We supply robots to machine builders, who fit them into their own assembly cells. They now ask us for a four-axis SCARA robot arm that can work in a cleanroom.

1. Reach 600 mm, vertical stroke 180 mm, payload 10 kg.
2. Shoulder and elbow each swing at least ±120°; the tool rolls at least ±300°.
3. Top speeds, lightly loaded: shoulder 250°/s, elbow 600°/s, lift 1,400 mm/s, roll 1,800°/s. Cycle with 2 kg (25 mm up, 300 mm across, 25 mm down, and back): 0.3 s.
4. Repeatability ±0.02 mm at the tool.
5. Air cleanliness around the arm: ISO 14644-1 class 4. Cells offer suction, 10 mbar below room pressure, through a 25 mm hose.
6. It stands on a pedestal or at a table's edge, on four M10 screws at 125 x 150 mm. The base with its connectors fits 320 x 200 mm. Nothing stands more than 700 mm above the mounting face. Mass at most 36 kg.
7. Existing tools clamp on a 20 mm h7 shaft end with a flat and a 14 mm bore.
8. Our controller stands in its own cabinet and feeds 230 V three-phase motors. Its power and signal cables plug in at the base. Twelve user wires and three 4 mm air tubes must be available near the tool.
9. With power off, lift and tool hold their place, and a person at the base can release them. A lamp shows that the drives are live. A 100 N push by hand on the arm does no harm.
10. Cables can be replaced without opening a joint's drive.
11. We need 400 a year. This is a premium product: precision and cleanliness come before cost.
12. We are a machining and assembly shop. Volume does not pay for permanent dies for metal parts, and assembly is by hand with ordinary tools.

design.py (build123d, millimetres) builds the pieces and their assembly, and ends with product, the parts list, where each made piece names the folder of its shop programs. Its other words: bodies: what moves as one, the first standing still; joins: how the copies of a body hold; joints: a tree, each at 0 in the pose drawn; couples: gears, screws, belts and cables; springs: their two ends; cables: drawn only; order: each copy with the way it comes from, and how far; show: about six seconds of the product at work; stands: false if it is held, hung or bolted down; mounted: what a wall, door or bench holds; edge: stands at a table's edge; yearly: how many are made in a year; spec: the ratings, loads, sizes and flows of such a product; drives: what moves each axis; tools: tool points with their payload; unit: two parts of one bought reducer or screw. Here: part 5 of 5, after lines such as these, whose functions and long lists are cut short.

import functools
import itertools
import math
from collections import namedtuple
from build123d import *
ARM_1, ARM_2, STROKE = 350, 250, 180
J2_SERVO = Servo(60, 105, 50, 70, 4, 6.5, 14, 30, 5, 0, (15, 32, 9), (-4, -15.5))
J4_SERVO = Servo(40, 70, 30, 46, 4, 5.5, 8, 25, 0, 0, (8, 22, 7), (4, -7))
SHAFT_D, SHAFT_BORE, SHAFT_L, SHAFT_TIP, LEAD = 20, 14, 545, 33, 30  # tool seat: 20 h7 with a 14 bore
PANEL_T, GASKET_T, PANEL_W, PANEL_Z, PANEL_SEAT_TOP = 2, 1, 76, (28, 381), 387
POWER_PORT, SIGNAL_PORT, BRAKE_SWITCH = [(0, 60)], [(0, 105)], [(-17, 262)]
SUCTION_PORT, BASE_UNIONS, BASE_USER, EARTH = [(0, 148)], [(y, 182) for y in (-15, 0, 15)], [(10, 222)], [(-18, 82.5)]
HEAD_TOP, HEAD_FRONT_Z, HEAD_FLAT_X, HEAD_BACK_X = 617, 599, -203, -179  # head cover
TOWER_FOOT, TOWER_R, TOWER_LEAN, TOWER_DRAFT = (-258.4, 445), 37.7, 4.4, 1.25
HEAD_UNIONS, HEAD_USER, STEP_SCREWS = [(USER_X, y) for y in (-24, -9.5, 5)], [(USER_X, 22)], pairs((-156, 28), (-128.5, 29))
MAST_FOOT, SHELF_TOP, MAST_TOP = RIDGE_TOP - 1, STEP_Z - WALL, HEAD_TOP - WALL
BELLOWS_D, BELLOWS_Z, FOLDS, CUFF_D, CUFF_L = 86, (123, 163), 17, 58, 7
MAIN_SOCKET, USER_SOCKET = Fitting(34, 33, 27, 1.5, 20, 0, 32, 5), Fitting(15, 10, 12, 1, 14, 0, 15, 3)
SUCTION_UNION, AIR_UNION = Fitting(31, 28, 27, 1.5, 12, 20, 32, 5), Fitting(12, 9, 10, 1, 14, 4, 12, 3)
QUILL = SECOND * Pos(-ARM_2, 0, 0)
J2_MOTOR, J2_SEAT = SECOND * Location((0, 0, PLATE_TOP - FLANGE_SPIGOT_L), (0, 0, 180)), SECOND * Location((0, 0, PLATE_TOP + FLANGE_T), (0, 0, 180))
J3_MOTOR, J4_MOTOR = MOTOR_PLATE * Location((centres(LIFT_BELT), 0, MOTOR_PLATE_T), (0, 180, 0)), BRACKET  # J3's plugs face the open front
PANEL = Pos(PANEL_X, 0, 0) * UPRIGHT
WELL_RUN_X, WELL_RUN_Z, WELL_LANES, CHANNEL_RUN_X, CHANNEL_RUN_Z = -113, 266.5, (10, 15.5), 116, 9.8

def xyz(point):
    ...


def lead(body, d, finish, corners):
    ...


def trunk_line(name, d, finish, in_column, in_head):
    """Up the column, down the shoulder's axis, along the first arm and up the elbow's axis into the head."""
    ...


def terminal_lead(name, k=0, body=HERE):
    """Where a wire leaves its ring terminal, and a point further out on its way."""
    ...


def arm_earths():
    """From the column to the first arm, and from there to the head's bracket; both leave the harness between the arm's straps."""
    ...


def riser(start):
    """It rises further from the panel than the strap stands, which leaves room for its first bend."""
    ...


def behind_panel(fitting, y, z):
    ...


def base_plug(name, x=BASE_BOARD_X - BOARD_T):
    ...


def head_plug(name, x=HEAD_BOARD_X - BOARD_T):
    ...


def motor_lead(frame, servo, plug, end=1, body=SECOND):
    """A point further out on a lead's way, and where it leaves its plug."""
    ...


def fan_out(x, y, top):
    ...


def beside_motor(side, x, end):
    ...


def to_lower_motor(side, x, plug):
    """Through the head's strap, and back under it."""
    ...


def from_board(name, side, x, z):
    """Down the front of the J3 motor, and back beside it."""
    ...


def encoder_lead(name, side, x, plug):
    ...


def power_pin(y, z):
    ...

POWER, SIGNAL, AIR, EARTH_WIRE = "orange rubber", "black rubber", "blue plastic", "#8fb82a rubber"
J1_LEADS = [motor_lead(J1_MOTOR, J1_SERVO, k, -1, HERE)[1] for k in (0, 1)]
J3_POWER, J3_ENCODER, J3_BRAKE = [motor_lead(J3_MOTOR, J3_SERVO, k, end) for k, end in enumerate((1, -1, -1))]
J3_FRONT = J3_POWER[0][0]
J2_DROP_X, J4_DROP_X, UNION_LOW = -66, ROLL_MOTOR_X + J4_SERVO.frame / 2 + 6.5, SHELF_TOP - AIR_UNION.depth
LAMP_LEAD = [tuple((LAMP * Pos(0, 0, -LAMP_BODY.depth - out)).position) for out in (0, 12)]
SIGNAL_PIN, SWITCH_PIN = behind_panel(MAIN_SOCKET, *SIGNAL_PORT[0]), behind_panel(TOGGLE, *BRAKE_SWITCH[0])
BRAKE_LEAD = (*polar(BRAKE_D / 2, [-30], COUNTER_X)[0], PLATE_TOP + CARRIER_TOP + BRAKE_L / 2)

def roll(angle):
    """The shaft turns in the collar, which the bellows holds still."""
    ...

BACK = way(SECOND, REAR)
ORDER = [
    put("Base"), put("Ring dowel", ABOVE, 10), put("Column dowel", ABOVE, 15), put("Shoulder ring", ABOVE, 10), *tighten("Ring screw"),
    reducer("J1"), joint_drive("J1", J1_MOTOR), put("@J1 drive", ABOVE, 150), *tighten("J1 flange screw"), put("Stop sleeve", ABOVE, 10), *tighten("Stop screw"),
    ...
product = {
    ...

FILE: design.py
    # The robot works inside a guard. The controller, with the mains fuses and each motor's overload trip, stands in a cabinet of its own;
    # it slows each axis before its limits, and keeps the folded second arm out of a zone behind the column, where the switch's lever and the cables stand out.
    # Its two-channel stop circuit cuts all four servo amplifiers, shorts the motors through braking resistors, and opens the relay of the brakes.
    # Motor rails, power socket: 230 V three-phase from each amplifier; peak 15 A to J1 (1.5 mm2), 8 A to J2, 5 A to J3 and 3 A to J4 (0.5 mm2).
    # Earth, 1.5 mm2, power socket: to a screw of its own in the column; from the column to the panel and to the first arm, from there to the head's bracket; and each motor's fourth core.
    # 5 V, 0.6 A, signal socket, signal cable, base board: J1's encoder by its own lead; by the trunk and the head board those of J2, J3 and J4 (RS-485 pairs).
    # 24 V, 0.8 A, the same way: the controller's brake relay, or the release switch, lifts the J3 brake (0.3 A) and the J4 brake (0.46 A); its lamp output lights the lamp (20 mA).
    # A suppressor across each coil lets it fall against 30 V, so that the brakes close in about 20 ms.
    # The user's twelve wires (30 V, 1.5 A) and three air tubes run from the rear panel to the head's step.
    "cables": [
        lead("base", 6, POWER, [power_pin(6, -4), (CHANNEL_RUN_X, 5, POWER_PORT[0][1] - 4), (CHANNEL_RUN_X, 5, CHANNEL_RUN_Z), (*J1_LEADS[0][:2], CHANNEL_RUN_Z), J1_LEADS[0]]),
        trunk_line("J2 power", 5, POWER, riser(power_pin(6, 6)), to_lower_motor(1, J2_DROP_X, motor_lead(J2_MOTOR, J2_SERVO, 0))),
        trunk_line("J3 power", 5, POWER, riser(power_pin(-5, 7)), beside_motor(-1, J3_FRONT, J3_POWER)),
        trunk_line("J4 power", 5, POWER, riser(power_pin(0, 1)), to_lower_motor(-1, J4_DROP_X, motor_lead(J4_MOTOR, J4_SERVO, 0))),
        trunk_line("trunk", 5, SIGNAL, lambda x, y: [base_plug("trunk"), (x, y, base_plug("trunk")[2])],
                   beside_motor(1, J3_FRONT, [(J3_FRONT, 29, SHELF_TOP - 8), head_plug("trunk", J3_FRONT), head_plug("trunk")])),
        trunk_line("user", 5, "grey rubber", riser(behind_panel(USER_SOCKET, *BASE_USER[0])), fan_out(*HEAD_USER[0], UNION_LOW)),
        *[trunk_line(f"air {k + 1}", 4, AIR, riser(behind_panel(AIR_UNION, *BASE_UNIONS[k])), fan_out(*HEAD_UNIONS[k], UNION_LOW)) for k in range(3)],
        lead("base", 5, SIGNAL, [SIGNAL_PIN, (135, 14, SIGNAL_PIN[2]), (135, 14, base_plug("signal")[2]), base_plug("signal")]),
        lead("base", 3.5, SIGNAL, [base_plug("J1 encoder"), (142, -21, base_plug("J1 encoder")[2]), (142, -16, 66), (CHANNEL_RUN_X, -5, 48), (CHANNEL_RUN_X, -5, CHANNEL_RUN_Z),
                                   (*J1_LEADS[1][:2], CHANNEL_RUN_Z), J1_LEADS[1]]),
        lead("base", 2.5, SIGNAL, [SWITCH_PIN, (142, *SWITCH_PIN[1:]), base_plug("switch", 144), base_plug("switch")]),
        lead("base", 2.5, SIGNAL, [*LAMP_LEAD, (147, 11, 380), base_plug("lamp", 147), base_plug("lamp")]),
        *arm_earths(),
        lead("base", 2.5, EARTH_WIRE, [power_pin(-5, -6), *terminal_lead("Column earth", 0)[::-1]]),
        lead("base", 2.5, EARTH_WIRE, [*terminal_lead("Earth"), (152, 22, 50), *terminal_lead("Column earth", 1)[::-1]]),
        lead("second arm", 3.5, SIGNAL, encoder_lead("J2 encoder", 1, J2_DROP_X, motor_lead(J2_MOTOR, J2_SERVO, 1))),
        lead("second arm", 3.5, SIGNAL, encoder_lead("J4 encoder", -1, J4_DROP_X, motor_lead(J4_MOTOR, J4_SERVO, 1))),
        lead("second arm", 3.5, SIGNAL, [*J3_ENCODER[::-1], head_plug("J3 encoder", J3_FRONT - 5), head_plug("J3 encoder")]),
        lead("second arm", 2.5, "red rubber", [*J3_BRAKE[::-1], head_plug("J3 brake", J3_FRONT - 7), head_plug("J3 brake")]),
        lead("second arm", 2.5, "red rubber", [*from_board("J4 brake", -1, J3_FRONT - 11, 386), (-124, -22, 372), (-124, -19, BRAKE_LEAD[2]), BRAKE_LEAD])],
    "order": ORDER,

    "show": [
        {"move": {"shoulder": -35, "elbow": -55, **roll(90)}, "seconds": 0.9}, {"move": {"lift": -150}, "seconds": 0.6}, {"move": {"lift": -20}, "seconds": 0.5},
        {"move": {"shoulder": 35, "elbow": 60, **roll(-180)}, "seconds": 1.4}, {"move": {"lift": -STROKE}, "seconds": 0.7}, {"move": roll(-90), "seconds": 0.4},
        {"move": {"lift": 0}, "seconds": 0.6}, {"move": {"shoulder": 0, "elbow": 0, **roll(0)}, "seconds": 0.9}],
    "stands": False, "mounted": ["Base-1"], "edge": [-1, 0, 100],
    "spec": {
        "grams": 32000,
        "volts": 230,
        "loads": [{"on": "Head cover-1", "newtons": 100, "way": BACK, "at": xyz((QUILL * Pos(-TOWER_R, 0, HEAD_FRONT_Z - 20)).position)}],  # a hand pushes the arm by its head
        # The suction, from the bellows to the rear panel. At 0.01 bar under the room's pressure it draws up to 12 l/s, against 6.8 that the bellows drives in at full speed.
        # The covers are sealed; room air comes in by the narrow gaps at both hubs, and through the vents in their webs past the reducers' seals.
        "flows": [{"of": "air", "bar": 0.01, "in": xyz((QUILL * Pos(SHAFT_D, 0, sum(BELLOWS_Z) / 2)).position), "out": xyz((PANEL * Pos(*SUCTION_PORT[0], PANEL_T)).position), "bore": SUCTION_UNION.bore}]},
}
